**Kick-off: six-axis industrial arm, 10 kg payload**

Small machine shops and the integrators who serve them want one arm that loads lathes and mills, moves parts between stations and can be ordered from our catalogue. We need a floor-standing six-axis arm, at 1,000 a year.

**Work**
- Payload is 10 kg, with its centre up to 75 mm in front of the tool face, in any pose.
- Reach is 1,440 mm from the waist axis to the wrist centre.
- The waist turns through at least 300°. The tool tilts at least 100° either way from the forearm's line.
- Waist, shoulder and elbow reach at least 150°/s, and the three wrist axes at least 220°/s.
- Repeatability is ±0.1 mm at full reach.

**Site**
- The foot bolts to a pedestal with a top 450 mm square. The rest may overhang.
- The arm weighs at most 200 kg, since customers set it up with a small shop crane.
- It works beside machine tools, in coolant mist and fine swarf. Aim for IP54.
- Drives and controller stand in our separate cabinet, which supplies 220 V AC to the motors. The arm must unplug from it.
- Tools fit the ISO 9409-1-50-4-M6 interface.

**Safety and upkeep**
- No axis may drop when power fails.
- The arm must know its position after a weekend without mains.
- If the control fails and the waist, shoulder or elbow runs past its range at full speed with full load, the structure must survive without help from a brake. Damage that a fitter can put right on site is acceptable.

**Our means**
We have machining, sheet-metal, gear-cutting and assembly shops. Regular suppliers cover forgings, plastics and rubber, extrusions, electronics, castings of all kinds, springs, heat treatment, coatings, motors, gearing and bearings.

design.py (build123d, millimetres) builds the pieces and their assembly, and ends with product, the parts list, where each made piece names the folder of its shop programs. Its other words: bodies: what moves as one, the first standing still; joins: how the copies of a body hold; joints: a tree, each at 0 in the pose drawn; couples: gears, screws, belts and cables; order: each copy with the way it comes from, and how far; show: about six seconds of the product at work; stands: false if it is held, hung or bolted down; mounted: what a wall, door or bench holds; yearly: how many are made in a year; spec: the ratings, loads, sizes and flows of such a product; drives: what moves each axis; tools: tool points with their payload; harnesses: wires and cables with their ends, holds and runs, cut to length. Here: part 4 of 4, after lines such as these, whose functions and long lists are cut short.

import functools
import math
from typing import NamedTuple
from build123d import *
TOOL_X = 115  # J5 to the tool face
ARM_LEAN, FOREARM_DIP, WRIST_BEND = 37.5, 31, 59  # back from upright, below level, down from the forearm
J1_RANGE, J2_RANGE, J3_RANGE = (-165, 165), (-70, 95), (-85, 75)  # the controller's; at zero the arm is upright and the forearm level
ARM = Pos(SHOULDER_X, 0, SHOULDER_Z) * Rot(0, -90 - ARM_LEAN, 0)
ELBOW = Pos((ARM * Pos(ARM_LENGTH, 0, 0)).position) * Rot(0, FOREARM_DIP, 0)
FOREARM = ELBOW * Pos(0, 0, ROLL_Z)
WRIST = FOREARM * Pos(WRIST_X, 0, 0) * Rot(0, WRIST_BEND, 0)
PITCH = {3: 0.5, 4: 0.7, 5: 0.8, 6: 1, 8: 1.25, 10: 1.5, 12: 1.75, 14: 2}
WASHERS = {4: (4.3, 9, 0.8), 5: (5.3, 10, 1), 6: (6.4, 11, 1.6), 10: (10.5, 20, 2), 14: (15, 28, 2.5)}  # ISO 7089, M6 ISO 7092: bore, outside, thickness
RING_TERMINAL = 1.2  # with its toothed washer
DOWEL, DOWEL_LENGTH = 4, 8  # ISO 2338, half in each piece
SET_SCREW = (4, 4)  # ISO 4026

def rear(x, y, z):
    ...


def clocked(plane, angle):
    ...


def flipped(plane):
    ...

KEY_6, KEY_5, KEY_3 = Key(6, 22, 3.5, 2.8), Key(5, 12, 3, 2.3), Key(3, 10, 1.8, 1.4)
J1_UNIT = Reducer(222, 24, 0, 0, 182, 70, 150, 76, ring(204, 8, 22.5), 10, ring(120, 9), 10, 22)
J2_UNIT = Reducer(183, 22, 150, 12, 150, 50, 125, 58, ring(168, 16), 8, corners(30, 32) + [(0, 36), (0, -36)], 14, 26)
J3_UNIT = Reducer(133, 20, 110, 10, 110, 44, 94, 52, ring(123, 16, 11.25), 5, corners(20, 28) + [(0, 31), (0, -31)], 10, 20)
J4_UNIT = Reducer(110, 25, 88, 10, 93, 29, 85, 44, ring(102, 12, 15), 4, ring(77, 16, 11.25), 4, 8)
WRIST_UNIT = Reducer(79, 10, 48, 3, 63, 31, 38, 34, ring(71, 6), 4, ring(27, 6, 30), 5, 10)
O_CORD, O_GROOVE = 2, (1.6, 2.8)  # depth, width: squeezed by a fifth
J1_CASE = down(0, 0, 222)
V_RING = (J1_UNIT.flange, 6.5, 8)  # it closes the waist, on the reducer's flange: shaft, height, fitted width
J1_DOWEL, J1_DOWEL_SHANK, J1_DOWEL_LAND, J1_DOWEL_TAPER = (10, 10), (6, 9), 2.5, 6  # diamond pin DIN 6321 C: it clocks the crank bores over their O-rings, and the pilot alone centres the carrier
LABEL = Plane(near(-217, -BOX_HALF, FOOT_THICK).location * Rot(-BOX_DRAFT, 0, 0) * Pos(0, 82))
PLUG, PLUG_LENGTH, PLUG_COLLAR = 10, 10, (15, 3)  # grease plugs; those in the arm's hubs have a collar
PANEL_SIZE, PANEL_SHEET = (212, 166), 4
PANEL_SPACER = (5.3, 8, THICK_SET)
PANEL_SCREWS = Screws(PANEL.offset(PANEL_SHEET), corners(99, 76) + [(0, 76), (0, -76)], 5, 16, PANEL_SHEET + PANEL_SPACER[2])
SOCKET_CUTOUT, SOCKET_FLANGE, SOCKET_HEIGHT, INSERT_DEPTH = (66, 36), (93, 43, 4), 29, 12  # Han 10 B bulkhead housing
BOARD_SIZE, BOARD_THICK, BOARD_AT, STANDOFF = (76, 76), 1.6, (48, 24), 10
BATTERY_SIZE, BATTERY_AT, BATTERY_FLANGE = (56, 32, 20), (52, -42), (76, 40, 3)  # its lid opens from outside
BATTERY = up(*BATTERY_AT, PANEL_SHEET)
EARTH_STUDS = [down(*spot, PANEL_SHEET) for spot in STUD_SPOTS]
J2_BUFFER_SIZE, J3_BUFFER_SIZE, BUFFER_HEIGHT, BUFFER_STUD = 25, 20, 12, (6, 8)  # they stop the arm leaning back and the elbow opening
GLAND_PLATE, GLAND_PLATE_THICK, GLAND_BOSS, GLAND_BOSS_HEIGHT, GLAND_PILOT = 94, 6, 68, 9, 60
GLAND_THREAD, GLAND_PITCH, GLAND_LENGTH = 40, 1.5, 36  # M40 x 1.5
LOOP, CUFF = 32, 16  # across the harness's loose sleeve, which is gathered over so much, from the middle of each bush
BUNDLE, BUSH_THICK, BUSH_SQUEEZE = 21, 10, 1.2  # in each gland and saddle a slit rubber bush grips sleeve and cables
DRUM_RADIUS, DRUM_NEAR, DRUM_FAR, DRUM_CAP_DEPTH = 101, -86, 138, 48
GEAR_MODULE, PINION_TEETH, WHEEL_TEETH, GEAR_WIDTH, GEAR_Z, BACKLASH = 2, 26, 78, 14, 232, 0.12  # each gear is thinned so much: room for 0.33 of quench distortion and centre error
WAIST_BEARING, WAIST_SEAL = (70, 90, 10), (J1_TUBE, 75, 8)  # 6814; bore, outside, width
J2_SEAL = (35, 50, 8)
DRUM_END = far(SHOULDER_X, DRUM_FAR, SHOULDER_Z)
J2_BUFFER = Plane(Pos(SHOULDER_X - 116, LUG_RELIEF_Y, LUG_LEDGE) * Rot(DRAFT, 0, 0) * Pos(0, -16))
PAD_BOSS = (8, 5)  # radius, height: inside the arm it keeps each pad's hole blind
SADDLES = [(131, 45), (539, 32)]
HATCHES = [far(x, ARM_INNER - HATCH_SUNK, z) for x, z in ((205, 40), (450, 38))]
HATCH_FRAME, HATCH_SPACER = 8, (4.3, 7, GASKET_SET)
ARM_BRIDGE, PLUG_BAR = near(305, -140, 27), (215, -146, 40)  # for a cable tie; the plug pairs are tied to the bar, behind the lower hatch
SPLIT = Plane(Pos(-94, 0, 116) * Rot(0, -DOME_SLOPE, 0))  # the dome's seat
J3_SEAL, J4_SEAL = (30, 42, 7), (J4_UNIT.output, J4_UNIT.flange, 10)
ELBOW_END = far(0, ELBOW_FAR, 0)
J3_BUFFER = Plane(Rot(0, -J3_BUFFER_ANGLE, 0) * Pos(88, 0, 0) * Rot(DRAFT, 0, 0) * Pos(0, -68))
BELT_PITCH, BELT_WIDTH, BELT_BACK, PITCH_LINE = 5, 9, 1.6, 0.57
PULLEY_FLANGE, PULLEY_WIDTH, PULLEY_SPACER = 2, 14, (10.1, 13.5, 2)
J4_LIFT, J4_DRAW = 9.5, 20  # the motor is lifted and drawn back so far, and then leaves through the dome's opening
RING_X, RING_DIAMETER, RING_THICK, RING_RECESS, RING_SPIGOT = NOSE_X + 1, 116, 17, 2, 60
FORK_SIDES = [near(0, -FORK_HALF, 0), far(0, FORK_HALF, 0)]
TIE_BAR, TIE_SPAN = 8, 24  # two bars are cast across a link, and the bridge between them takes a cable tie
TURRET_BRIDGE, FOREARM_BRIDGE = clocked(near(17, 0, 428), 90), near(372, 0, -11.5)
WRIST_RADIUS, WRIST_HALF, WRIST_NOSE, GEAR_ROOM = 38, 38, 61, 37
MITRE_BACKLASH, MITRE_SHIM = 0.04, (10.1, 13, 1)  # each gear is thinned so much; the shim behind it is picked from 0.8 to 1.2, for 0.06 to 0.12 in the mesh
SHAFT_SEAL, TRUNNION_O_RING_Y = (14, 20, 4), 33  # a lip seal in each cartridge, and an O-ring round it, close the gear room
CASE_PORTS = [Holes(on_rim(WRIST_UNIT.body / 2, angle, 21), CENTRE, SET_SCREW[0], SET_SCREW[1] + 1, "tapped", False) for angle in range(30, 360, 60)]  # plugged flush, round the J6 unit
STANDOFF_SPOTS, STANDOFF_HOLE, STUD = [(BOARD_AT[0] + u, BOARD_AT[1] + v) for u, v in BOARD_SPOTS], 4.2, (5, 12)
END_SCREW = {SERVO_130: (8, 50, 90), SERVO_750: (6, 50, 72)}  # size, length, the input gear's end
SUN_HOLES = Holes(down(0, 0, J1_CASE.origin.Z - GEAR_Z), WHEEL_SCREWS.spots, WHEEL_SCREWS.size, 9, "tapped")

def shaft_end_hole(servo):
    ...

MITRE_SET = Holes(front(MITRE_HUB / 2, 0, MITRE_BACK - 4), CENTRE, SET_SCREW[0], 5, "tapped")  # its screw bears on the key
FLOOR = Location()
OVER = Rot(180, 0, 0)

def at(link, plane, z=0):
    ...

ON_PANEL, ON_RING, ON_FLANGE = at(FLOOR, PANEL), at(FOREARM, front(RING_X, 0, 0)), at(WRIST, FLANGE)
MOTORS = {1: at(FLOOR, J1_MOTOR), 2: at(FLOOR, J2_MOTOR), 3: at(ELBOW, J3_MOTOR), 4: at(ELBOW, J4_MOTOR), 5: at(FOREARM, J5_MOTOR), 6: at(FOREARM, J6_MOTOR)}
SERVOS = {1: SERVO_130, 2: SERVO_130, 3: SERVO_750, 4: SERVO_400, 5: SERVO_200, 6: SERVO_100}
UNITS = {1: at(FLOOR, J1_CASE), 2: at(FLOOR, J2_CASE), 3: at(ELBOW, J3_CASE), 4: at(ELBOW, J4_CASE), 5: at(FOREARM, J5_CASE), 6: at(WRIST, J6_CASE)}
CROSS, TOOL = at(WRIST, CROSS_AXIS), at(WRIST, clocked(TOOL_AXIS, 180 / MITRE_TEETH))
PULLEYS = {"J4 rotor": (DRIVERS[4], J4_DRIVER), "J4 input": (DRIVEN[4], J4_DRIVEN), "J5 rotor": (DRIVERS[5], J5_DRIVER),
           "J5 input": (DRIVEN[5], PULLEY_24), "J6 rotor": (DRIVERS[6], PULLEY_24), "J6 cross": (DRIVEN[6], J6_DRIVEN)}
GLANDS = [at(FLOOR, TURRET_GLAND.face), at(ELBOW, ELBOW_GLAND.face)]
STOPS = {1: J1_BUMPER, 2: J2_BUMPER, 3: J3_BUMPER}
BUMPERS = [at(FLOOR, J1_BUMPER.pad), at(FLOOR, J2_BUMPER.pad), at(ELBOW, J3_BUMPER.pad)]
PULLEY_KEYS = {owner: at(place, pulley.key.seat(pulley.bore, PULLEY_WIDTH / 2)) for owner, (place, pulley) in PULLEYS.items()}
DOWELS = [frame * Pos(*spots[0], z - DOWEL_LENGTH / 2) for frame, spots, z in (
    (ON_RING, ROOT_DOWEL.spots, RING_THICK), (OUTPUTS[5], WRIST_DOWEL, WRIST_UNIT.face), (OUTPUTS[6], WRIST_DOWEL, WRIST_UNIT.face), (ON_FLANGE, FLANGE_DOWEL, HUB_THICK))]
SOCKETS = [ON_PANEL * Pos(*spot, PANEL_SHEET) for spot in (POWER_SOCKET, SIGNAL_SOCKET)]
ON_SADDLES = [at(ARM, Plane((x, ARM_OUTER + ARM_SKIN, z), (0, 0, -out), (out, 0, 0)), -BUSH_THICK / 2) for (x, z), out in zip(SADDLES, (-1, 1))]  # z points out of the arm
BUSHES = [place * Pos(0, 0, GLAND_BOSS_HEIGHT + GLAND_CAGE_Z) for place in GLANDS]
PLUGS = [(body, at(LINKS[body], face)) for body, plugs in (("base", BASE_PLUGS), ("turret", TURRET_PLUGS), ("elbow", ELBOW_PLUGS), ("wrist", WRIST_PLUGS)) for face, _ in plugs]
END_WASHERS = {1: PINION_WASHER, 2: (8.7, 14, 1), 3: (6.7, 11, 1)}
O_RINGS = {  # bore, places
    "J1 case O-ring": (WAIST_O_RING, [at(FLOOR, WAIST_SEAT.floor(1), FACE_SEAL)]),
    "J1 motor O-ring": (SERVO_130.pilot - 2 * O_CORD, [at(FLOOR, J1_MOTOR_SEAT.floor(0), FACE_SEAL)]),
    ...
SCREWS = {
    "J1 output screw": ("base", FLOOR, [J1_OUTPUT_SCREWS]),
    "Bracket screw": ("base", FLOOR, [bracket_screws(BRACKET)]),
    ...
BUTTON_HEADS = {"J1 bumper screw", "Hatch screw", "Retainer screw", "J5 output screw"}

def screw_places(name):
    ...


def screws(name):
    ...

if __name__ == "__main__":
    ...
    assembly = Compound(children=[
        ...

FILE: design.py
        *screws("Board screw"),  # Board screw
        *screws("Battery screw"),  # Battery screw
        *screws("J1 bumper screw"),  # J1 bumper screw
        *screws("J1 case screw"),  # J1 case screw
        *screws("J1 motor screw"),  # J1 motor screw
        *screws("Centre gear screw"),  # Centre gear screw
        *screws("J2 case screw"),  # J2 case screw
        *screws("J2 motor screw"),  # J2 motor screw
        *screws("J2 bumper screw"),  # J2 bumper screw
        *screws("Turret gland screw"),  # Turret gland screw
        *screws("Turret cover screw"),  # Turret cover screw
        *screws("Drum cap screw"),  # Drum cap screw
        *screws("J2 output screw"),  # J2 output screw
        *screws("J3 output screw"),  # J3 output screw
        *screws("Saddle screw"),  # Saddle screw
        *screws("Hatch screw"),  # Hatch screw
        *screws("J3 case screw"),  # J3 case screw
        *screws("J3 motor screw"),  # J3 motor screw
        *screws("J3 bumper screw"),  # J3 bumper screw
        *screws("J4 case screw"),  # J4 case screw
        *screws("J4 motor screw"),  # J4 motor screw
        *screws("J4 plate screw"),  # J4 plate screw
        *screws("Elbow gland screw"),  # Elbow gland screw
        *screws("Elbow cap screw"),  # Elbow cap screw
        *screws("Dome screw"),  # Dome screw
        *screws("Elbow bracket screw"),  # Elbow bracket screw
        *screws("J4 output screw"),  # J4 output screw
        *screws("Forearm screw"),  # Forearm screw
        *screws("J5 case screw"),  # J5 case screw
        *screws("J5 motor screw"),  # J5 motor screw
        *screws("J6 motor screw"),  # J6 motor screw
        *screws("J5 plate screw"),  # J5 plate screw
        *screws("J6 plate screw"),  # J6 plate screw
        *screws("Retainer screw"),  # Retainer screw
        *screws("Near cover screw"),  # Near cover screw
        *screws("Far cover screw"),  # Far cover screw
        *screws("J5 output screw"),  # J5 output screw
        *screws("Trunnion screw"),  # Trunnion screw
        *screws("J6 case screw"),  # J6 case screw
        *screws("J6 output screw"),  # J6 output screw
        *screws("Flange screw"),  # Flange screw
        *screws("J1 end screw"),  # J1 end screw
        *screws("J2 end screw"),  # J2 end screw
        *screws("J3 end screw"),  # J3 end screw
    ])


# ================================================================ the product
RED, BLACK, COVER = "#c20e1e paint", "#1b1c1b paint", "#24272b plastic"


def numbered(name, *numbers):
    return [f"{name}-{n}" for n in numbers]


def screw_copies(name):
    return numbered(name, *range(1, len(screw_places(name)) + 1))


def washer_copies(name):
    return [copy.replace("screw", "washer") for copy in screw_copies(name)]


def o_ring_copies(*names):
    return [copy for name in names for copy in numbered(f"{name} O-ring", *range(1, len(O_RINGS[f"{name} O-ring"][1]) + 1))]


def point(place, x=0, y=0, z=0):
    return [round(v, 3) for v in (place * Pos(x, y, z)).position]


def way(place, x=0, y=0, z=1):
    return [round(v, 6) for v in (place * Pos(x, y, z)).position - place.position]


def threads(*groups):
    return [{"male": False, "d": holes.d, "pitch": PITCH[holes.d], "from": point(place), "to": point(place, z=-holes.depth)} for holes in groups if holes.kind == "tapped" for place in holes.places]


def made(folder, material, finish, **more):
    return {"folder": folder, "material": material, "finish": finish, **more}


def bought(name, grams, finish="steel", material="steel", **more):
    return {"bought": name, "grams": round(grams), "finish": finish, "material": material, **more}


def servo_pieces(k, watts):
    servo = SERVOS[k]
    name = f"AC servo motor {watts} W 220 V 3000 rpm, frame {servo.frame}, with 24 V spring brake and 17-bit absolute encoder"
    return {f"J{k} stator": bought(name, 0.56 * servo.grams, "black paint", "aluminium"),
            f"J{k} rotor": bought(name, 0.22 * servo.grams, threads=threads(shaft_end_hole(servo)) if servo in END_SCREW else []),
            f"J{k} brake": bought(name, 0.17 * servo.grams, "dark grey paint"),
            f"J{k} encoder": bought(name, 0.05 * servo.grams, "black plastic", "PBT-GF30")}


def reducer_pieces(k, unit, name, output, driver, grams, driver_holes=(), case_holes=()):
    return {f"J{k} reducer case": bought(name, grams[0], "blackened steel", threads=threads(*case_holes)), f"J{k} {output}": bought(name, grams[1], threads=threads(unit.output_holes)),
            f"J{k} {driver}": bought(name, grams[2], threads=threads(*driver_holes))}


def seal_piece(seal, grams):
    return bought("radial lip seal {} x {} x {} NBR".format(*seal), grams, "black rubber", "rubber NBR")


GLAND_THREADS = {"d": GLAND_THREAD, "pitch": GLAND_PITCH}
BUFFER_THREAD = {"male": True, "d": BUFFER_STUD[0], "pitch": PITCH[BUFFER_STUD[0]], "from": [0, 0, 0], "to": [0, 0, -BUFFER_STUD[1]]}
PIECES = {
    "Base": made("base", "cast iron", BLACK),
    "Turret": made("turret", "ductile iron", RED),
    "Upper arm": made("upper_arm", "aluminium A356", RED),  # the four A356 castings are heat treated to T6
    "Elbow housing": made("elbow_housing", "aluminium A356", RED),
    "Forearm": made("forearm", "aluminium A356", RED),
    "Wrist body": made("wrist_body", "aluminium A356", RED),
    "Turret cover": made("turret_cover", "ABS V0", COVER),
    "Drum cap": made("drum_cap", "ABS V0", COVER),
    "Elbow cap": made("elbow_cap", "ABS V0", "#a50d1a plastic"),
    "Elbow dome": made("elbow_dome", "ABS V0", COVER),
    "Wrist cover": made("wrist_cover", "ABS V0", COVER),
    "Panel gasket": made("panel_gasket", "foam", "black rubber"),
    "Drum gasket": made("drum_gasket", "foam", "black rubber"),
    "Elbow gasket": made("elbow_gasket", "foam", "black rubber"),
    "Wrist gasket": made("wrist_gasket", "foam", "black rubber"),
    "Turret gasket": made("turret_gasket", "foam", "black rubber"),
    "Dome gasket": made("dome_gasket", "foam", "black rubber"),
    "Hatch gasket": made("hatch_gasket", "foam", "black rubber"),
    "Saddle bush": made("saddle_bush", "rubber NBR", "black rubber"),
    "Cable bush": made("cable_bush", "rubber NBR", "black rubber"),
    "Shoulder bumper": made("shoulder_bumper", "rubber NBR", "black rubber"),
    "Elbow bumper": made("elbow_bumper", "rubber NBR", "black rubber"),
    "Waist bumper": made("waist_bumper", "rubber NBR", "#b9b02c rubber"),
    "Shoulder strap": made("shoulder_strap", "mild steel S235", "blackened steel"),
    "Bumper strap": made("bumper_strap", "mild steel S235", "blackened steel"),
    "Waist strap": made("waist_strap", "mild steel S235", "blackened steel"),
    "Rating plate": made("rating_plate", "aluminium 5052-H32", "#3a3a3c paint"),
    "Connector panel": made("connector_panel", "mild steel S235", BLACK),
    "Tie bracket": made("tie_bracket", "mild steel S235", "zinc steel"),
    "Arm hatch": made("arm_hatch", "aluminium 5052-H32", RED),
    "Cable saddle": made("cable_saddle", "aluminium 5052-H32", "aluminium"),
    "Bearing retainer": made("bearing_retainer", "mild steel S235", "zinc steel"),
    **{f"J{k} motor plate": made(f"j{k}_motor_plate", "mild steel S235", "zinc steel") for k in (4, 5, 6)},
    "Thrust plate": made("thrust_plate", "mild steel S235", "blackened steel"),
    "Gland plate": made("gland_plate", "aluminium 6061-T6", BLACK, threads=[{"male": False, **GLAND_THREADS, "from": [0, 0, GLAND_BOSS_HEIGHT], "to": [0, 0, -3]}]),
    "Waist tube": made("waist_tube", "steel C45", "blackened steel"),
    "Waist liner": made("waist_liner", "acetal (POM)", "white plastic"),
    "Waist pinion": made("waist_pinion", "case-hardening steel 16MnCr5", "steel"),
    "Centre gear": made("centre_gear", "case-hardening steel 16MnCr5", "steel"),
    "Roll tube": made("roll_tube", "acetal (POM)", "white plastic"),
    "Roll ring": made("roll_ring", "steel C45", "blackened steel"),
    "Trunnion": made("trunnion", "steel C45", "blackened steel"),
    "Bearing sleeve": made("bearing_sleeve", "steel C45", "blackened steel"),
    "Cross shaft": made("cross_shaft", "alloy steel 42CrMo4", "steel"),
    "J6 shaft": made("j6_shaft", "alloy steel 42CrMo4", "steel"),
    "Tool hub": made("tool_hub", "steel C45", "blackened steel"),
    "Tool flange": made("tool_flange", "steel C45", "blackened steel"),
    "Encoder board": made("encoder_board", "FR4", "green"),
    **{name: piece for k, watts in enumerate((1500, 2000, 750, 400, 200, 100), 1) for name, piece in servo_pieces(k, watts).items()},
    **reducer_pieces(1, J1_UNIT, "hollow cycloidal reducer size 50C, 32.54:1, 490 N m", "reducer carrier", "sun sleeve", (7600, 6400, 700), [SUN_HOLES]),
    **reducer_pieces(2, J2_UNIT, "cycloidal reducer size 60, 105:1, 600 N m", "reducer carrier", "input gear", (3500, 5400, 300)),
    **reducer_pieces(3, J3_UNIT, "cycloidal reducer size 25, 81:1, 245 N m", "reducer carrier", "input gear", (1400, 2400, 180)),
    **reducer_pieces(4, J4_UNIT, "hollow strain wave reducer size 25, 50:1, 39 N m", "flexspline", "wave generator", (900, 850, 310)),
    **reducer_pieces(5, WRIST_UNIT, "strain wave reducer size 17 with input shaft, 50:1, 21 N m", "flexspline", "wave generator", (450, 150, 100)),
    **reducer_pieces(6, WRIST_UNIT, "strain wave reducer size 17 with input hub, 50:1, 21 N m", "flexspline", "wave generator", (450, 150, 80), case_holes=CASE_PORTS),
    **{f"J{k} belt": bought(f"timing belt HTD {length}-5M-{BELT_WIDTH}", length / 25, "black rubber", "rubber CR") for k, length in ((4, 240), (5, 355), (6, 480))},
    **{f"Pulley {p.teeth}T": bought(f"timing pulley HTD {p.teeth}-5M-{BELT_WIDTH}, one flange, bore {p.bore} H7 with keyway and M4 side hole", 0.036 * math.pi * (p.radius ** 2 - p.bore ** 2 / 4),
                                    "aluminium", "aluminium", threads=threads(p.set_hole)) for _, p in PULLEYS.values()},
    "Mitre gear": bought("mitre gear module 1.5, 20 teeth, bore 10 with keyway, hardened", 40, threads=threads(MITRE_SET)),
    **{f"J{k} buffer": bought(f"polyurethane stop buffer {d} x {BUFFER_HEIGHT}, 90 Shore A, with steel stud M6 x 8", d / 2, "black rubber", "TPU", threads=[BUFFER_THREAD]) for k, d in ((2, J2_BUFFER_SIZE), (3, J3_BUFFER_SIZE))},
    **{f"Waist bearing {part}": bought("ball bearing 6814, 70 x 90 x 10", grams) for part, grams in (("inner", 45), ("outer", 90))},
    **{f"Fork bearing {part}": bought("ball bearing 6711-2RS, 55 x 68 x 7", grams) for part, grams in (("inner", 18), ("outer", 34))},
    **{f"Shaft bearing {part}": bought("ball bearing 6900-2RS, 10 x 22 x 6", grams) for part, grams in (("inner", 3), ("outer", 7))},
    "Shaft seal": seal_piece(SHAFT_SEAL, 2),
    "Waist V-ring": bought("V-ring type L for a {} mm shaft, height {}, fitted width {}, NBR".format(*V_RING), 30, "black rubber", "rubber NBR"),
    **{f"J{k} lip seal": seal_piece(seal, grams) for k, seal, grams in ((1, WAIST_SEAL, 20), (2, J2_SEAL, 12), (3, J3_SEAL, 8), (4, J4_SEAL, 55))},
    **{name: {"bought": f"ORING {d:g}x{O_CORD}", "material": "rubber NBR"} for name, (d, _) in O_RINGS.items()},  # named as fitted; in a groove it is the next stock size down, stretched
    "Cable gland": bought("nylon cable gland M40 x 1.5", 55, "#c9cdd2 plastic", "PA6", threads=[{"male": True, **GLAND_THREADS, "from": [0, 0, 0], "to": [0, 0, -12]}]),
    **{f"{use} {part}": bought(f"heavy-duty bulkhead connector 10 B, {poles}, and earth", grams, finish, material)
       for use, poles in (("Power", "modules of 8 poles 400 V 16 A, 12 poles 250 V 10 A and 17 poles 160 V 10 A"), ("Signal", "24 poles 250 V 10 A"))
       for part, grams, finish, material in (("socket", 130, "dark grey paint", "aluminium"), ("insert", 60, "grey plastic", "PC V0"))},
    "Battery pack": bought("panel battery holder with outside lid and leads, with 2 x ER14505 lithium cells, 3.6 V", 70, "black plastic", "ABS"),
    **{f"{use} key": {"bought": f"parallel key DIN 6885 A {key.width} x {key.width} x {key.length}", "finish": "steel", "material": "steel"}
       for use, key in (("Shaft", KEY_6), ("Motor", KEY_5), ("Pulley", KEY_3), ("Gear", KEY_3))},
    "Dowel": {"bought": f"ISO2338 {DOWEL}x{DOWEL_LENGTH}"},
    "J1 dowel": bought("diamond locating pin DIN 6321 C, hardened, head {} x {}, shank {} n6 x {}".format(*J1_DOWEL, *J1_DOWEL_SHANK), 6),
    **{f"J{k} stop pin": bought("parallel pin with internal thread ISO 8733, unhardened, {} m6 x {}".format(*stop.pin), 0.0052 * stop.pin[0] ** 2 * stop.pin[1], threads=threads(stop.pull_hole))
       for k, stop in STOPS.items()},
    "Drive rivet": {"bought": "grooved drive rivet ISO 8746 3 x 5", "finish": "stainless steel", "material": "stainless steel 304"},
    "Standoff": {"bought": f"STANDOFF M3x{STANDOFF}"},
    "Earth stud": {"bought": "STUD M{}x{}".format(*STUD)},
    "Earth nut": {"bought": "ISO4032 M5"},
    **{f"{name} washer": {"bought": f"ISO7089 M{size}", "finish": "zinc steel"} for name, size in (("J2 output", 14), ("J3 output", 10), ("J4 plate", 5), ("J5 plate", 4), ("J6 plate", 4))},
    "J1 end washer": bought("large washer DIN 440, {} x {} x {}".format(*END_WASHERS[1]), 13),
    **{f"J{k} end washer": {"bought": "bonded sealing washer {} x {} x {}".format(*END_WASHERS[k]), "finish": "zinc steel", "material": "steel"} for k in (2, 3)},
    **{f"{use} spacer": {"bought": "spacer sleeve {} x {} x {}".format(*sizes), "finish": "zinc steel", "material": "steel"} for use, sizes in (("Panel", PANEL_SPACER), ("Hatch", HATCH_SPACER), ("Pulley", PULLEY_SPACER))},
    "Forearm washer": {"bought": "small washer ISO 7092, 300 HV, {} x {} x {}".format(*WASHERS[6]), "finish": "zinc steel", "material": "steel"},
    "Gear shim": {"bought": "precision shim ring {} x {} x {}, in steps of 0.05".format(*MITRE_SHIM), "finish": "steel", "material": "steel"},
    **{name: {"bought": "ISO4026 M{}x{}".format(*SET_SCREW), "finish": "zinc steel"} for name in ("Pulley set screw", "Gear set screw", "J6 case plug")},
    "Grease plug": {"bought": f"ISO4026 M{PLUG}x{PLUG_LENGTH}", "finish": "zinc steel"},
    "Hub plug": bought(f"hexagon socket screw plug with collar M{PLUG}", 9, "zinc steel", threads=[{"male": True, "d": PLUG, "pitch": PITCH[PLUG], "from": [0, 0, 0], "to": [0, 0, -PLUG_LENGTH]}]),
    **{name: {"bought": f"{'ISO7380' if name in BUTTON_HEADS else 'ISO4762'} M{first.size}x{first.length}", "finish": "zinc steel"} for name, (_, _, (first, *_)) in SCREWS.items()},
}


def ones(*names):
    return [f"{name}-1" for name in names]


def motor_case(k):
    return ones(f"J{k} stator", f"J{k} brake", f"J{k} encoder")


CASE_PLUGS = numbered("J6 case plug", *range(1, len(CASE_PORTS) + 1))
STOP_PINS = {k: numbered(f"J{k} stop pin", *range(1, len(stop.spots) + 1)) for k, stop in STOPS.items()}
HATCH_SPACERS = numbered("Hatch spacer", *range(1, len(screw_places("Hatch screw")) + 1))
BODIES = {
    "base": ones("Base", "J1 reducer carrier", "Waist tube", "Waist liner", "Waist bearing outer"),
    "turret": ones("Turret", "J1 reducer case", "J1 lip seal", "Waist V-ring", "Turret cover", "J2 reducer case", "J2 lip seal", "Drum gasket", "Drum cap", "Gland plate", "Cable gland", "Cable bush")
    + ones("Turret gasket", "Shoulder bumper", "Shoulder strap", "J2 buffer") + STOP_PINS[2] + ["Waist bearing outer-2"] + o_ring_copies("J1 case", "J1 motor", "J2 case") + motor_case(1) + motor_case(2),
    "upper arm": ones("Upper arm", "J2 reducer carrier", "J3 reducer carrier") + numbered("Cable saddle", 1, 2) + numbered("Saddle bush", 1, 2) + numbered("Arm hatch", 1, 2)
    + numbered("Hatch gasket", 1, 2) + HATCH_SPACERS + numbered("Hub plug", 1, 2)
    + o_ring_copies("J2 output", "J2 screw", "J3 output", "J3 screw") + washer_copies("J2 output screw") + washer_copies("J3 output screw"),
    "elbow": ones("Elbow housing", "J3 reducer case", "J3 lip seal", "J3 case O-ring", "Elbow gasket", "Elbow cap", "Elbow dome", "J4 reducer case", "J4 lip seal", "J4 motor plate", "J4 belt")
    + ["Gland plate-2", "Cable gland-2", "Cable bush-2", "Dome gasket-1", "Elbow bumper-1", "Bumper strap-1", "J3 buffer-1", "Tie bracket-2"] + STOP_PINS[3] + washer_copies("J4 plate screw") + motor_case(3) + motor_case(4),
    "forearm": ones("Forearm", "J4 flexspline", "Roll tube", "Roll ring", "J5 reducer case", "J5 motor plate", "J6 motor plate", "J5 belt", "J6 belt", "Fork bearing outer", "Bearing retainer", "Dowel")
    + washer_copies("Forearm screw") + washer_copies("J5 plate screw") + washer_copies("J6 plate screw") + numbered("Wrist gasket", 1, 2) + numbered("Wrist cover", 1, 2) + motor_case(5) + motor_case(6),
    "wrist": ones("Wrist body", "J5 flexspline", "Trunnion", "Bearing sleeve", "Fork bearing inner", "J6 reducer case", "Thrust plate", "Trunnion O-ring", "Sleeve O-ring")
    + numbered("Shaft bearing outer", 1, 2, 3, 4) + numbered("Shaft seal", 1, 2) + CASE_PLUGS + ["Dowel-2"],
    "flange": ones("Tool flange", "Tool hub", "J6 flexspline") + numbered("Dowel", 3, 4),
    "J1 input": ones("J1 sun sleeve", "Centre gear") + numbered("Waist bearing inner", 1, 2),
    "J1 rotor": ones("J1 rotor", "Waist pinion", "J1 end washer", "Shaft key"),
    "J2 rotor": ones("J2 rotor", "J2 input gear", "J2 end washer") + ["Shaft key-2"],
    "J3 rotor": ones("J3 rotor", "J3 input gear", "J3 end washer") + ["Shaft key-3"],
    "J4 input": ones("J4 wave generator", "Pulley 32T", "Pulley key"),
    "J4 rotor": ones("J4 rotor", "Pulley 22T", "Motor key"),
    "J5 input": ones("J5 wave generator", "Pulley 24T") + ["Pulley key-2"],
    "J5 rotor": ones("J5 rotor", "Pulley 18T") + ["Motor key-2"],
    "J6 input": ones("J6 wave generator", "J6 shaft") + ["Mitre gear-2", "Gear shim-2", "Gear key-2", "Gear set screw-2"] + numbered("Shaft bearing inner", 3, 4),
    "J6 cross": ones("Cross shaft", "Mitre gear", "Gear shim", "Gear key", "Gear set screw", "Pulley spacer", "Pulley 26T") + ["Pulley key-4"] + numbered("Shaft bearing inner", 1, 2),
    "J6 rotor": ["J6 rotor-1", "Pulley 24T-2", "Pulley key-3"],
}
for screw_name, (owner, _, _) in SCREWS.items():
    BODIES[owner] += screw_copies(screw_name)
for small, owners in (("Pulley set screw", PULLEYS), ("Grease plug", [owner for owner, _ in PLUGS])):
    for number, owner in enumerate(owners, 1):
        BODIES[owner] += numbered(small, number)


def hinge(name, on, moves, place, axis=(0, 0, 1), span=None):
    return {"name": name, "type": "hinge", "on": on, "moves": moves, "at": point(place), "axis": way(place, *axis), **({"range": span} if span else {})}


PITCH_AXIS, ROLL_AXIS, FOLD = (0, 1, 0), (1, 0, 0), ARM_LEAN + FOREARM_DIP
# The ranges are the controller's. J1, J2 and J3 have a cushioned stop just beyond each end.
JOINTS = [
    hinge("J1", "base", "turret", Pos(J1_CASE.origin), span=list(J1_RANGE)),
    hinge("J2", "turret", "upper arm", ARM * Pos(0, DRUM_NEAR, 0), PITCH_AXIS, [ARM_LEAN + end for end in J2_RANGE]),
    hinge("J3", "upper arm", "elbow", ELBOW * Pos(0, DRUM_NEAR, 0), PITCH_AXIS, [end - FOLD for end in J3_RANGE]),
    hinge("J4", "elbow", "forearm", FOREARM * Pos(RING_X, 0, 0), ROLL_AXIS, [-180, 180]),
    hinge("J5", "forearm", "wrist", WRIST, PITCH_AXIS, [-115 - WRIST_BEND, 115 - WRIST_BEND]),
    hinge("J6", "wrist", "flange", ON_FLANGE, span=[-360, 360]),
    *(hinge(f"J{k} input", on, f"J{k} input", UNITS[k]) for k, on in ((1, "turret"), (4, "elbow"), (5, "forearm"), (6, "wrist"))),
    hinge("J6 cross", "wrist", "J6 cross", CROSS * Pos(0, 0, WRIST_HALF)),
    *(hinge(f"J{k} rotor", on, f"J{k} rotor", MOTORS[k]) for k, on in enumerate(("turret", "turret", "elbow", "elbow", "forearm", "forearm"), 1)),
]
COUPLES = [
    {"follows": "J1 input", "drive": "J1", "ratio": 32.54, "between": ones("J1 sun sleeve", "J1 reducer carrier"), "unit": True},
    {"follows": "J1 rotor", "drive": "J1 input", "ratio": -WHEEL_TEETH / PINION_TEETH, "between": ones("Waist pinion", "Centre gear")},
    {"follows": "J2 rotor", "drive": "J2", "ratio": -105, "between": ones("J2 input gear", "J2 reducer carrier"), "unit": True},
    {"follows": "J3 rotor", "drive": "J3", "ratio": 81, "between": ones("J3 input gear", "J3 reducer carrier"), "unit": True},
    *({"follows": f"J{k} input", "drive": f"J{k}", "ratio": -50, "between": ones(f"J{k} wave generator", f"J{k} flexspline"), "unit": True} for k in (4, 5, 6)),
    {"follows": "J4 rotor", "drive": "J4 input", "between": ones("Pulley 22T", "Pulley 32T"), "belt": "J4 belt-1"},
    {"follows": "J5 rotor", "drive": "J5 input", "between": ones("Pulley 18T", "Pulley 24T"), "belt": "J5 belt-1"},
    {"follows": "J6 cross", "drive": "J6 input", "ratio": -1, "between": numbered("Mitre gear", 1, 2)},
    {"follows": "J6 rotor", "drive": "J6 cross", "between": ["Pulley 24T-2", "Pulley 26T-1"], "belt": "J6 belt-1"},  # this rotor also turns by 26/24 of J5's angle
]
# Motor torque x ratio x efficiency, or the reducer's rating where that is less: rated and peak N m, degrees a second
RATINGS = {1: (370, 1110, 184), 2: (530, 1500, 171), 3: (155, 460, 222), 4: (39, 98, 248), 5: (21, 44, 270), 6: (11, 33, 332)}
DRIVES = [{"joint": f"J{k}", "by": ones(f"J{k} stator", f"J{k} rotor"), "rated": rated, "peak": peak, "speed": speed, "brake": True, **({"with": "J5"} if k == 6 else {})}
          for k, (rated, peak, speed) in RATINGS.items()]
PRESSED = [  # rivets, dowels, clinch fasteners, lip seals, the V-ring and the sun sleeve come with their oversize, and are drawn without it
    *((rivet, "Base-1") for rivet in numbered("Drive rivet", 1, 2, 3, 4)),
    *((fastener, "Connector panel-1") for fastener in numbered("Standoff", 1, 2, 3, 4) + numbered("Earth stud", 1, 2)),
    ("J1 lip seal-1", "Turret-1"), ("J2 lip seal-1", "Turret-1"), ("J3 lip seal-1", "Elbow housing-1"), ("J4 lip seal-1", "Elbow housing-1"),
    ("Shaft seal-1", "Trunnion-1"), ("Shaft seal-2", "Bearing sleeve-1"), ("J1 dowel-1", "Base-1"), ("Waist V-ring-1", "J1 reducer case-1"),
    *((pin, link) for k, link in enumerate(ones("Base", "Turret", "Elbow housing"), 1) for pin in STOP_PINS[k]),
    *((f"Dowel-{n}", seat) for n, seat in enumerate(ones("Roll ring", "J5 flexspline", "J6 flexspline", "Tool hub"), 1)),
    *((f"Waist bearing inner-{n}", "J1 sun sleeve-1") for n in (1, 2)), ("Fork bearing inner-1", "Trunnion-1"),
    *((f"Shaft bearing inner-{n}", shaft) for n, shaft in enumerate(ones("Cross shaft", "Cross shaft", "J6 shaft", "J6 shaft"), 1)),
]
BONDED = [  # retaining compound of medium strength, which lets go under a bench press
    *((f"Shaft bearing outer-{n}", seat) for n, seat in enumerate(ones("Trunnion", "Trunnion", "Bearing sleeve", "Bearing sleeve"), 1)),
]


# ---------------------------------------------------------------- order of assembly
def put(copies, place=None, travel=0, along=(0, 0, 1)):
    """Copies come in along an axis of a place; from its other end if the travel is negative."""
    step = {"put": [copies] if isinstance(copies, str) else copies}
    return step if place is None else {**step, "from": way(place, *(math.copysign(1, travel) * v for v in along)), "travel": abs(travel)}


def led(copies, frame, *moves):
    return {**put(copies), "path": [way(frame, *move) for move in moves]}


def drive(name, beyond=2):
    return put(screw_copies(name), screw_places(name)[0], SCREWS[name][2][0].length + beyond)


def group(name, *steps):
    return {"group": name, "steps": list(steps)}


def bearing(name, n):
    return [f"{name} bearing inner-{n}", f"{name} bearing outer-{n}"]


def motor(k):
    return put(motor_case(k) + [f"J{k} rotor-1"])


def seal(*names):
    return {"put": o_ring_copies(*names), "in_place": "opened"}  # endless: stretched into a groove, or stuck in a recess with grease


def belts(*axes):
    return {"put": [f"J{k} belt-1" for k in axes], "in_place": "wound"}  # endless: slipped over the pulleys while the motor is slack


def washered(name):
    return [*(put(copy, screw_places(name)[0], 40) for copy in washer_copies(name)), drive(name)]


def pulley_steps(owner, copy, key, travel):
    place, pulley = PULLEYS[owner]
    return [put(key, PULLEY_KEYS[owner], 15), put(copy, place, travel), put(f"Pulley set screw-{list(PULLEYS).index(owner) + 1}", place * pulley.set_place, 25)]


def belted_motor(k, copy, key):
    return group(f"J{k} motor", motor(k), put(f"J{k} motor plate-1", MOTORS[k], 35), drive(f"J{k} motor screw"), *pulley_steps(f"J{k} rotor", copy, key, 20 if k == 4 else -20))


def geared_motor(k):
    return group(f"J{k} motor", motor(k), put(f"Shaft key-{k}", MOTORS[k], 70, ROLL_AXIS), put(f"J{k} input gear-1", MOTORS[k], 55), *washered(f"J{k} end screw"))


def cycloidal(k):
    return group(f"J{k} reducer", put(ones(f"J{k} reducer case", f"J{k} reducer carrier")), seal(f"J{k} case", f"J{k} output"))


def wave_unit(k):
    return ones(f"J{k} reducer case", f"J{k} flexspline", f"J{k} wave generator")


def shaft_cartridge(name, axis, housing, shaft, n, *more):
    return group(name, put(shaft), put(bearing("Shaft", 2 * n - 1), axis, -25), put(housing, axis, 55), put(f"Shaft seal-{n}", axis, 35), put(bearing("Shaft", 2 * n), axis, 30),
                 put(f"Gear shim-{n}", axis, -20), put(f"Gear key-{n}", axis, 30, ROLL_AXIS), put(f"Mitre gear-{n}", axis, -20), put(f"Gear set screw-{n}", axis, 30, ROLL_AXIS), *more)


def bumper_steps(k, *copies):
    return [put(STOP_PINS[k], BUMPERS[k - 1], STOPS[k].pin[1]), *(put(copy, BUMPERS[k - 1], 20) for copy in copies), drive(f"J{k} bumper screw")]


def clamp_steps(n):
    """The bushes are opened at their slits and put round the sleeve; the gland's nut closes one, and the saddle, lifted over the pads' bosses, the other."""
    hatch, (x, z), lift = HATCHES[n - 1], SADDLES[n - 1], PAD_BOSS[1] + 1
    path = (0, lift, 0), (hatch.origin.X - x, 0, 0), (0, 0, hatch.origin.Z - z), (0, 80, 0)
    return [{"put": [f"Cable bush-{n}"], "in_place": "opened"}, led(f"Saddle bush-{n}", ARM, *path), led(f"Cable saddle-{n}", ARM, *path),
            put(numbered("Saddle screw", 2 * n - 1, 2 * n), screw_places("Saddle screw")[0], 22)]


def gland_steps(n, name):
    return [put(f"Gland plate-{n}", GLANDS[n - 1], 30), drive(name), put(f"Cable gland-{n}", GLANDS[n - 1], 30)]


def plug_steps(body):
    return [put(f"Grease plug-{n}", place, 20) for n, (owner, place) in enumerate(PLUGS, 1) if owner == body]


def cover_steps(place, travel, name, *copies):
    return [*(put(copy, place, travel) for copy in copies), drive(name, travel)]


ORDER = [
    group("sun", put("J1 sun sleeve-1"), put("Centre gear-1", FLOOR, 35), drive("Centre gear screw"), put(bearing("Waist", 1), FLOOR, -30), put(bearing("Waist", 2), FLOOR, 20)),
    group("J1 reducer", put(ones("J1 reducer case", "J1 reducer carrier")), put("@sun", FLOOR, 35)),
    group("guard tube", put("Waist tube-1"), seal("J1 tube")),
    group("waist", put("Turret-1"), put("J1 lip seal-1", FLOOR, -60), seal("J1 case"), put("@J1 reducer", FLOOR, -60), drive("J1 case screw"), put("Waist V-ring-1", FLOOR, -60), drive("Turret earth screw"),
          *plug_steps("turret"), *bumper_steps(2, "Shoulder bumper-1", "Shoulder strap-1"), put("J2 buffer-1", J2_BUFFER.location, 20), *gland_steps(1, "Turret gland screw")),
    group("J1 motor", motor(1), put("Shaft key-1", MOTORS[1], 70, ROLL_AXIS), put("Waist pinion-1", MOTORS[1], 55), *washered("J1 end screw")),
    cycloidal(2), geared_motor(2), cycloidal(3), geared_motor(3),
    belted_motor(4, "Pulley 22T-1", "Motor key-1"), belted_motor(5, "Pulley 18T-1", "Motor key-2"), belted_motor(6, "Pulley 24T-2", "Pulley key-3"),
    group("J4 reducer", put(wave_unit(4)), *pulley_steps("J4 input", "Pulley 32T-1", "Pulley key-1", 20)),
    group("J5 reducer", put(wave_unit(5)), put("Dowel-2", DOWELS[1], 10), *pulley_steps("J5 input", "Pulley 24T-1", "Pulley key-2", 20)),
    group("J6 reducer", put(wave_unit(6)), put("Dowel-3", DOWELS[2], 10), *(put(plug, at(UNITS[6], port.face), 10) for plug, port in zip(CASE_PLUGS, CASE_PORTS))),
    shaft_cartridge("trunnion", CROSS, "Trunnion-1", "Cross shaft-1", 1, seal("Trunnion")), shaft_cartridge("J6 shaft", TOOL, "Bearing sleeve-1", "J6 shaft-1", 2, seal("Sleeve")),

    # The J4 belt is hung on the reducer's pulley first. The motor's pulley enters its loop lifted, and the motor is pressed down to tension it.
    group("elbow", put("Elbow housing-1"), put("J3 lip seal-1", UNITS[3], 65), put("@J3 reducer", UNITS[3], 50), drive("J3 case screw"), put("@J3 motor", MOTORS[3], -220), drive("J3 motor screw"),
          put("@J4 reducer", UNITS[4], 80), drive("J4 case screw"), put("J4 lip seal-1", ON_RING, 20), put("Roll tube-1", ON_RING, 85), put("Roll ring-1", ON_RING, 20), drive("J4 output screw"), put("Dowel-1", ON_RING, 10),
          led("J4 belt-1", ELBOW, (-20, 0, 0), (0, 0, 20), (-170, 0, 0)),
          led("@J4 motor", ELBOW, (-3, 0, 0), (0, 0, J4_LIFT), (3 - J4_DRAW, 0, 0), (0, 0, 32), (-65, 0, 0), (-110, 0, 90)), *washered("J4 plate screw"),
          put("Tie bracket-2", ELBOW, 70), drive("Elbow bracket screw"), drive("Elbow earth screw"),
          *plug_steps("elbow"), *bumper_steps(3, "Elbow bumper-1", "Bumper strap-1"), put("J3 buffer-1", at(ELBOW, J3_BUFFER), 20), *gland_steps(2, "Elbow gland screw")),
    group("forearm", put("Wrist body-1"), *plug_steps("wrist"), put("Forearm-1", FOREARM, -130, ROLL_AXIS), drive("Forearm earth screw"),
          put("@J5 reducer", CROSS, -45), drive("J5 case screw"), put("Thrust plate-1", CROSS, 90), drive("J5 output screw"),
          put("@trunnion", CROSS, 60), drive("Trunnion screw"), put(bearing("Fork", 1), CROSS, 35), put("Bearing retainer-1", CROSS, 30), drive("Retainer screw"),
          put("Pulley spacer-1", CROSS, 20), *pulley_steps("J6 cross", "Pulley 26T-1", "Pulley key-4", 20), put("@J6 shaft", TOOL, 60), put("@J6 reducer", TOOL, 25), drive("J6 case screw"),
          put("Tool hub-1", TOOL, 10), drive("J6 output screw"), put("Dowel-4", TOOL, 10), put("Tool flange-1", TOOL, 10), drive("Flange screw")),
    group("arm", put("Upper arm-1"), seal("J2 screw", "J3 screw"), drive("Arm earth screw")),
    group("panel", put("Connector panel-1"), put(numbered("Standoff", 1, 2, 3, 4) + numbered("Earth stud", 1, 2), ON_PANEL, 20), put(numbered("Earth nut", 1, 2), ON_PANEL, -20),
          put(ones("Power socket", "Power insert"), ON_PANEL, 25), put(ones("Signal socket", "Signal insert"), ON_PANEL, 25), drive("Socket screw"),
          put("Encoder board-1", ON_PANEL, -20), drive("Board screw"), put("Battery pack-1", ON_PANEL, 30), drive("Battery screw")),
    put("Base-1"), put("Rating plate-1", LABEL.location, 20), put(numbered("Drive rivet", 1, 2, 3, 4), LABEL.location, 10), *plug_steps("base"),
    put("Tie bracket-1", FLOOR, -130), drive("Bracket screw"), drive("Base earth screw"), *bumper_steps(1, "Waist bumper-1", "Waist strap-1"),
    put("J1 dowel-1", FLOOR, 80), put("@guard tube", FLOOR, 100), seal("J1 crank"), put("@waist", FLOOR, 140), drive("J1 output screw"), put("Waist liner-1", FLOOR, -280), drive("Liner screw"),
    put("J2 lip seal-1", UNITS[2], 80), put("@J2 reducer", UNITS[2], 60), drive("J2 case screw"), put("@J2 motor", MOTORS[2], -245), drive("J2 motor screw"),
    put("@arm", UNITS[2], 60), *washered("J2 output screw"), put(numbered("Hub plug", 1, 2), UNITS[2], 20), *clamp_steps(1),
    seal("J1 motor"), put("@J1 motor", FLOOR, 380), drive("J1 motor screw", 160),  # after the waist's harness, which is tied through the empty motor bay
    put("@elbow", UNITS[3], -60), *washered("J3 output screw"), *clamp_steps(2),
    put("@forearm", ON_RING, 30),
    *(led(numbered(name, *numbers), FOREARM, (52, 0, 0), (0, aside, 0)) for name in ("Forearm washer", "Forearm screw") for numbers, aside in (((3, 4), -150), ((2, 5, 6, 1), 150))),
    put("@J6 motor", MOTORS[6], 125), *washered("J6 plate screw"), put("@J5 motor", MOTORS[5], 120), *washered("J5 plate screw"), belts(5, 6),  # each is plugged before it is pushed home, but the J6 encoder afterwards, through the near window
    *cover_steps(ON_PANEL, 45, "Panel screw", "Panel gasket-1", numbered("Panel spacer", *range(1, len(PANEL_SCREWS.spots) + 1)), "@panel"),
    *cover_steps(at(ARM, HATCHES[0]), 10, "Hatch screw", numbered("Hatch gasket", 1, 2), HATCH_SPACERS, numbered("Arm hatch", 1, 2)),
    *cover_steps(FLOOR, 150, "Turret cover screw", "Turret gasket-1", "Turret cover-1"),
    *cover_steps(DRUM_END.location, 40, "Drum cap screw", "Drum gasket-1", "Drum cap-1"),
    *cover_steps(at(ELBOW, ELBOW_END), 20, "Elbow cap screw", "Elbow gasket-1", "Elbow cap-1"),
    *cover_steps(at(ELBOW, SPLIT), 60, "Dome screw", "Dome gasket-1", "Elbow dome-1"),
    *cover_steps(at(FOREARM, FORK_SIDES[0]), 25, "Near cover screw", "Wrist gasket-1", "Wrist cover-1"),
    *cover_steps(at(FOREARM, FORK_SIDES[1]), 25, "Far cover screw", "Wrist gasket-2", "Wrist cover-2"),
]

# ---------------------------------------------------------------- wiring
# The fuses, the six servo drives, the brake outputs and the two-channel stop circuit, which cuts drives and brakes, are in the cabinet.
#   Motors:   220 V three-phase from drive 1 to 6; 7, 9, 4.5, 2.8, 1.6 and 1.1 A, three times that for seconds. Power socket, lead 1 to 6.
#             From the turret to the elbow, and so in both outside loops, leads 3 to 6 are sheathed 600 V cables, their screens on the earth pins. Inside J1 and J4 their cores lie loose, to bear the twist.
#   Brakes:   24 V from each drive's brake output, 0.3 to 0.8 A, in the same lead. They close without power.
#   Encoders: 5 V, 0.15 A and a twisted RS-485 pair from each drive. Signal socket, encoder board, screened cable 1 to 6.
#   Screens:  each has its own pin in every plug, from the encoder's case to the board, whose standoffs earth it to the panel.
#   Back-up:  3.6 V, 0.5 mA from the cells, through the board's fuse and diode, in a pair of its own inside each encoder cable's screen. They are changed yearly from outside, with the encoders powered.
#   Earth:    from the power socket's frame to panel and base; from the base to turret and upper arm, and on to elbow and forearm. Each wire has its own screw, and passes no plug.
# Three harnesses part at plug pairs behind the arm's lower hatch and under the elbow's dome.
# The encoder cables bear 445 degrees of twist a metre: 380 mm of them lie on the axis of J1, and 430 mm on that of J4.
MOTOR_LEADS = {1: (7, 1.5, 1.5), 2: (9, 2.5, 1.5), 3: (4.5, 0.75, 0.34), 4: (2.8, 0.75, 0.34), 5: (1.6, 0.34, 0.34), 6: (1.1, 0.34, 0.34)}  # amps; mm2 of phases and earth, and of the brake
POWER_CORES = {"U": "brown", "V": "black", "W": "grey", "PE": "green-yellow", "BRAKE+": "red", "BRAKE-": "blue"}
POWER_PINS = [(k, line) for axes, lines in (((1, 2), ("U", "V", "W", "PE")), ((3, 4, 5, 6), "UVW"), (SERVOS, ("BRAKE+", "BRAKE-")), ((3, 4, 5, 6), ("PE",))) for k in axes for line in lines]
POWER_FRAME, SIGNAL_FRAME = ("power.38", "power.39"), "socket.25"  # the earth terminals of the inserts' frames
MOTOR_CABLES = {0.75: 7.5, 0.34: 6.5}  # across the sheath, by the phases' size; a grade that flexes on six diameters
ENCODER_CORES = {"SCREEN": "drain", "BAT": "orange", "GND": "black", "5V": "red", "DP": "blue", "DN": "white"}
ENCODER_PAIRS = [("5V", "red", 0.15), ("GND", "black", 0.15), ("DP", "blue 0.08 mm2", 0.05), ("DN", "white 0.08 mm2", 0.05),
                 ("BAT", "orange 0.08 mm2", 0.01), ("GND", "brown 0.08 mm2", 0.01), ("SCREEN", "drain", 0)]  # the battery's return shares the supply's contact
INLINE_PLUGS = {"m34": "Mini-Fit 2x6", "m56": "Micro-Fit 2x8", "e34": "Micro-Fit 2x6", "e56": "Micro-Fit 2x7"}  # no two alike
ARM_PAIRS = {name: at(ARM, Plane(Vector(PLUG_BAR) + (0, TIE_BAR + 1, z), (0, 0, 1), (1, 0, 0))) for name, z in zip(INLINE_PLUGS, (-11, 18, -37, 44))}
ELBOW_PAIRS = {name: at(ELBOW, clocked(rear(-38, -53.5, z), 90)) for name, z in (("m56", 146), ("e56", 172))}  # on stick-on tie mounts, which are left off
PIGTAILS = dict(zip(INLINE_PLUGS, ((78, 81), (80, 86), (93, 99), (93, 99))))  # from the saddle to each pair, and on to the tie
SHOULDER_LOOP = [[-22, -175, 328], [0, -208, 315], [57, -224, 316], [110, -226, 359], [130, -216, 430], [115, -195, 487], [70, -165, 525]]
ELBOW_LOOP = [(58, -164, -58), (27, -200, -70), (-26, -212, -88), (-66, -210, -56), (-68, -202, 4), (-34, -190, 66), (-2, -176, 120), (12, -150, 156)]


def pins(end, k):
    """The six pins of axis k in a housing."""
    if end == "power":
        return [POWER_PINS.index((k, line)) + 1 for line in POWER_CORES]
    if end == "strip":
        return [6 * (k - 3) + n for n in range(1, 7)]
    if end in ("low", "high"):
        return [3 * ((k - 1) % 3) + row + n for row in (0, 9 if end == "low" else 10) for n in (1, 2, 3)]
    return [n + 6 * (k in (4, 6) and end[-3:] in INLINE_PLUGS) for n in range(1, 7)]


def encoder_net(k, line):
    return line if line in ("GND", "SCREEN") else f"E{k}_{line}"


def leads(ways, *earths, sheathed=True):
    """ways: for each axis, the two ends of its motor lead and the two of its encoder lead. Leads from the power socket have their sheath from the turret on."""
    wires, cables = [["PE", start, f"{end}.1", f"{size} mm2 green-yellow flex"] for start, end, size in earths], []
    for k, (m0, m1, e0, e1) in ways.items():
        amps, phase, brake = MOTOR_LEADS[k]
        stretches = [(m0, "strip", False), ("strip", m1, True)] if m0 == "power" and k > 2 else [(m0, m1, sheathed and k > 2)]
        for start, end, sheath in stretches:
            cores = [("PE" if line == "PE" else f"M{k}_{line}", a, b, colour, *((brake, 0.8) if "BRAKE" in line else (phase, 0 if line == "PE" else amps)))
                     for (line, colour), a, b in zip(POWER_CORES.items(), pins(start, k), pins(end, k))]
            if sheath:
                cables.append({"kind": f"4x{phase}+2x{brake} screened robot cable 600 V", "d": MOTOR_CABLES[phase], "from": start, "to": end,
                               "cores": [[net, str(a), str(b), f"{colour} {size} mm2", load] for net, a, b, colour, size, load in cores]})
            else:
                wires += [[net, f"{start}.{a}", f"{end}.{b}", f"{size} mm2 {colour} flex 600 V", load] for net, a, b, colour, size, load in cores]
        places = dict(zip(ENCODER_CORES, zip(pins(e0, k), pins(e1, k))))
        cables.append({"kind": "2x0.14+4x0.08 screened robot cable", "d": 4.5, "from": e0, "to": e1,
                       "cores": [[encoder_net(k, line), *map(str, places[line]), colour, load] for line, colour, load in ENCODER_PAIRS]})
    return {"wires": wires, "cables": cables}


def earth_end(copy, place, out):
    return {"on": copy, "by": "ring M5", "at": point(place), "out": way(place, *out), "row": way(place)}


def bond(link, n, out):
    return earth_end(f"{link} earth screw-{n}", screw_places(f"{link} earth screw")[n - 1] * Pos(0, 0, -RING_TERMINAL), out)


def socket_end(copy, by, place, **more):
    return {"on": copy, "by": by, "at": point(place), "out": way(place), "row": way(place, 1, 0, 0), **more}


def motor_ends(*axes):
    ends = {}
    for k in axes:
        for use, plug, mouth, side in zip("me", ("Mega-Fit 2x3" if k < 3 else "Mini-Fit 2x3", "Micro-Fit 2x3"), SERVOS[k].sockets, (-1, 1)):
            angled = {"exit": way(MOTORS[k], 0, side, 0)} if k < 3 else {"exit": way(ELBOW)} if k == 4 else {"exit": way(FOREARM, 0, 0, -1)} if (use, k) == ("m", 6) else {}
            later = {"after": "J1 motor screw-1"} if k == 1 else {"after": "J6 plate screw-1"} if (use, k) == ("e", 6) else {}
            ends[f"{use}{k}"] = socket_end(f"J{k} stator-1", plug, at(MOTORS[k], mouth), keyed="by length and label", **angled, **later)
    return ends


def inline_ends(pairs, copy, mates=None):
    """The halves that a harness ends in ("to"), or that the next begins with ("from")."""
    if mates is None:
        return {f"to {name}": socket_end(copy, INLINE_PLUGS[name], place * OVER) for name, place in pairs.items()}
    return {f"from {name}": socket_end(copy, INLINE_PLUGS[name], place, mates=f"{mates}.to {name}") for name, place in pairs.items()}


def insert_end(use, place):
    return socket_end(f"{use} socket-1", "heavy-duty", place * Pos(0, 0, -INSERT_DEPTH) * OVER, drawn=f"{use} insert-1", keyed="42 and 24 poles", fitted_in_place=True)


def clamps(n):
    """The bush in a gland and that in a saddle, and beside each the place where the gathered sleeve widens."""
    holds = {}
    for name, copy, place in (("gland", f"Cable bush-{n}", BUSHES[n - 1]), ("saddle", f"Saddle bush-{n}", ON_SADDLES[n - 1] * Pos(0, LOOP / 2))):
        holds[name] = {"by": copy, "at": point(place, z=BUSH_THICK / 2), "along": way(place)}
        holds[f"{name} cuff"] = {"at": point(place, z=BUSH_THICK / 2 + CUFF), "along": way(place)}
    return holds


def loop(start, length, points, end):
    """A cloth sleeve. Each of its ends is gathered under a glue-lined shrink cuff, and clamped with it in a bush."""
    return [{"via": [start, CUFF, f"{start} cuff"], "cover": "grey shrink"}, {"via": [f"{start} cuff", length, *points, f"{end} cuff"], "cover": f"grey sleeve {LOOP - 1}"},
            {"via": [f"{end} cuff", CUFF, end], "cover": "grey shrink"}]


def via(link, *points):
    return [point(link, *p) for p in points]


def braided(*run):
    return {"via": list(run), "cover": "braid"}


HARNESSES = [
    {"name": "Waist", "after": "J2 output screw-1",
     "ends": {"power": insert_end("Power", SOCKETS[0]), "low": {"board": "Encoder board-1", "ref": "J2"}, "high": {"board": "Encoder board-1", "ref": "J3"},
              "panel earth": earth_end("Earth stud-1", at(ON_PANEL, EARTH_STUDS[0], PANEL_SHEET), (-1, 0, 0)), **{f"base earth {n}": bond("Base", n, (0, -1, 0)) for n in (1, 2, 3)},
              "turret earth": bond("Turret", 1, (-1, 0, 0)), "arm earth": bond("Arm", 1, (-1, 0, 0)), **motor_ends(1, 2), **inline_ends(ARM_PAIRS, "Upper arm-1"),
              "strip": {"by": "strip", "body": "turret", "at": [-6, -44, 385], "along": [-0.35, 0.2, -0.9]}},
     "holds": {"base": {"tie": "Tie bracket-1", "at": [-139, 0, 60], "along": [1, 0, 0]}, "turret": {"tie": "Turret-1", "at": point(TURRET_BRIDGE.location, 0, 17.5), "along": [0, 0, 1]}, **clamps(1)},
     "runs": [braided("power", 195, [-180, 8, 52], "base"), braided("low", 190, "base"), braided("high", 202, "base"),
              ["power", 110, [-250, 60, 62], [-275, 55, 48], "panel earth"], ["power", 190, [-215, 75, 62], [-180, 66, 95], "base earth 1"], ["base earth 2", 110, "base"], ["base earth 3", 100, "base"],
              braided("base", 545, [-85, 0, 40], [-35, 0, 25], [0, 0, 60], [0, 0, 130], [0, 0, 270], "turret"),
              ["turret", 110, [-15, 45, 455], "m1"], ["turret", 165, [24, -20, 460], [10, -62, 462], "e1"], ["turret", 95, [-25, -30, 470], "turret earth"],
              braided("turret", 220, [30, 40, 455], [75, 75, 460], "m2"), ["turret", 265, [30, 40, 455], [65, 80, 480], "e2"],
              braided("turret", 150, [2, -26, 460], [2, -52, 425], "strip"), ["strip", 125, [-22, -48, 345], "gland"], *loop("gland", 497, SHOULDER_LOOP, "saddle"),
              *(["saddle", PIGTAILS[name][0], f"to {name}"] for name in ARM_PAIRS), ["saddle", 95, "arm earth"]],
     **leads({1: ("power", "m1", "low", "e1"), 2: ("power", "m2", "low", "e2"), 3: ("power", "to m34", "low", "to e34"), 4: ("power", "to m34", "high", "to e34"),
              5: ("power", "to m56", "high", "to e56"), 6: ("power", "to m56", "high", "to e56")},
             (POWER_FRAME[0], "panel earth", 2.5), (POWER_FRAME[1], "base earth 1", 2.5), ("base earth 2.1", "turret earth", 2.5), ("base earth 3.1", "arm earth", 1.5))},
    {"name": "Elbow", "after": "J3 output screw-1",
     "ends": {**inline_ends(ARM_PAIRS, "Upper arm-1", "Waist"), "arm earth": bond("Arm", 2, (1, 0, 0)), "elbow earth": bond("Elbow", 1, (-0.6, 0.8, 0)), **motor_ends(3, 4), **inline_ends(ELBOW_PAIRS, "Elbow housing-1")},
     "holds": {"arm": {"tie": "Upper arm-1", "at": point(at(ARM, ARM_BRIDGE), 0, 14), "along": way(ARM, *ROLL_AXIS)}, **clamps(2)},
     "runs": [*([f"from {name}", PIGTAILS[name][1], "arm"] for name in ARM_PAIRS), ["arm earth", 80, "arm"], braided("arm", 240, "saddle"),
              *loop("saddle", 460, via(ELBOW, *ELBOW_LOOP), "gland"),
              ["gland", 270, *via(ELBOW, (-5, 5, 176), (-22, 40, 115)), "m3"], ["gland", 280, *via(ELBOW, (-5, 10, 180), (-24, 47, 120)), "e3"],
              ["gland", 195, *via(ELBOW, (17, 15, 175)), "m4"], ["gland", 195, *via(ELBOW, (4, 15, 175)), "e4"], ["gland", 165, *via(ELBOW, (-20, -40, 135)), "elbow earth"],
              *(["gland", 89, f"to {name}"] for name in ELBOW_PAIRS)],
     **leads({**{k: ("from m34", f"m{k}", "from e34", f"e{k}") for k in (3, 4)}, **{k: ("from m56", "to m56", "from e56", "to e56") for k in (5, 6)}}, ("arm earth.1", "elbow earth", 1.5))},
    {"name": "Wrist", "after": "Forearm screw-1",
     "ends": {**inline_ends(ELBOW_PAIRS, "Elbow housing-1", "Elbow"), "elbow earth": bond("Elbow", 2, (-0.6, -0.8, 0)), "forearm earth": bond("Forearm", 1, (-0.8, 0.6, 0)), **motor_ends(5, 6)},
     "holds": {"elbow": {"tie": "Tie bracket-2", "at": point(FOREARM, -58), "along": way(FOREARM, *ROLL_AXIS)},
               "forearm": {"tie": "Forearm-1", "at": point(at(FOREARM, FOREARM_BRIDGE), 0, 11.5), "along": way(FOREARM, *ROLL_AXIS)}},
     "runs": [*([f"from {name}", 108, *via(ELBOW, (-88, -28, 158)), "elbow"] for name in ELBOW_PAIRS), ["elbow earth", 100, *via(ELBOW, (-85, 30, 140)), "elbow"],
              braided("elbow", 440, *via(FOREARM, (70, 0, 0), (200, 0, 0)), "forearm"), ["forearm", 95, "forearm earth"],
              ["forearm", 112, *via(FOREARM, (420, -22, -28)), "m5"], ["forearm", 105, *via(FOREARM, (425, 10, -28)), "e5"],
              ["forearm", 110, *via(FOREARM, (398, 26, -14), (424, 26, -18)), "m6"], ["forearm", 57, "e6"]],
     **leads({k: ("from m56", f"m{k}", "from e56", f"e{k}") for k in (5, 6)}, ("elbow earth.1", "forearm earth", 1.5), sheathed=False)},
    {"name": "Signal", "after": "Battery screw-1",
     "ends": {"socket": insert_end("Signal", SOCKETS[1]), "board": {"board": "Encoder board-1", "ref": "J1"}, "screen": earth_end("Earth stud-2", at(ON_PANEL, EARTH_STUDS[1], PANEL_SHEET), (-1, 0, 0))},
     "runs": [{"via": ["socket", 150, [-225, 0, 136], "board"], "cover": "twisted"}, ["socket", 100, [-255, 58, 125], [-275, 50, 112], "screen"]],
     "wires": [[encoder_net(k, line), f"socket.{4 * k - 4 + n}", f"board.{4 * k - 4 + n if k < 4 else 41 - 4 * k - n}", f"AWG26 {ENCODER_CORES[line]}", 0.15]
               for k in SERVOS for n, line in enumerate(("5V", "DP", "DN", "GND"), 1)] + [["PE", SIGNAL_FRAME, "screen.1", "1.5 mm2 green-yellow flex"]]},
    {"name": "Battery", "after": "Battery screw-1",
     "ends": {"pack": socket_end("Battery pack-1", "lead", at(ON_PANEL, flipped(BATTERY), BATTERY_SIZE[2]) * Pos(-20, 0)), "board": {"board": "Encoder board-1", "ref": "J4"}},
     "runs": [["pack", 105, "board"]],
     "wires": [["CELL", "pack.1", "board.1", "AWG24 red", 0.01], ["GND", "pack.2", "board.2", "AWG24 black", 0.01]]},
]

product = {
    "name": "Six-axis industrial arm, 10 kg, 1440 mm",
    "yearly": 1000,
    "pieces": PIECES,
    "bodies": BODIES,
    "joins": [[*pair, "press"] for pair in PRESSED] + [[*pair, "glue"] for pair in BONDED],
    "joints": JOINTS,
    "couples": COUPLES,
    "drives": DRIVES,
    "tools": [{"on": "Tool flange-1", "at": point(WRIST, TOOL_X), "payload_kg": 10}],
    "harnesses": HARNESSES,
    "order": ORDER,
    "show": [
        {"move": {"J1": -50, "J2": 75, "J3": -60, "J5": -15, "J6": 90}, "seconds": 1.5},
        {"move": {"J1": 20, "J2": 35, "J3": -85, "J4": 90, "J5": -30, "J6": -90}, "seconds": 1.3},
        {"move": {"J1": 120, "J2": 70, "J3": -70, "J4": 180, "J5": -118, "J6": 180}, "seconds": 1.5},
        {"move": {"J1": 0, "J2": 0, "J3": 0, "J4": 0, "J5": 0, "J6": 0}, "seconds": 1.8},
    ],
    "stands": False,
    "mounted": ["Base-1"],
    "spec": {"grams": 173000, "volts": 220, "mates": [["Tool flange-1", "PCD 50"]], "loads": [{"on": "Tool flange-1", "newtons": 100, "way": [0, 0, -1], "at": point(WRIST, TOOL_X)}]},
}
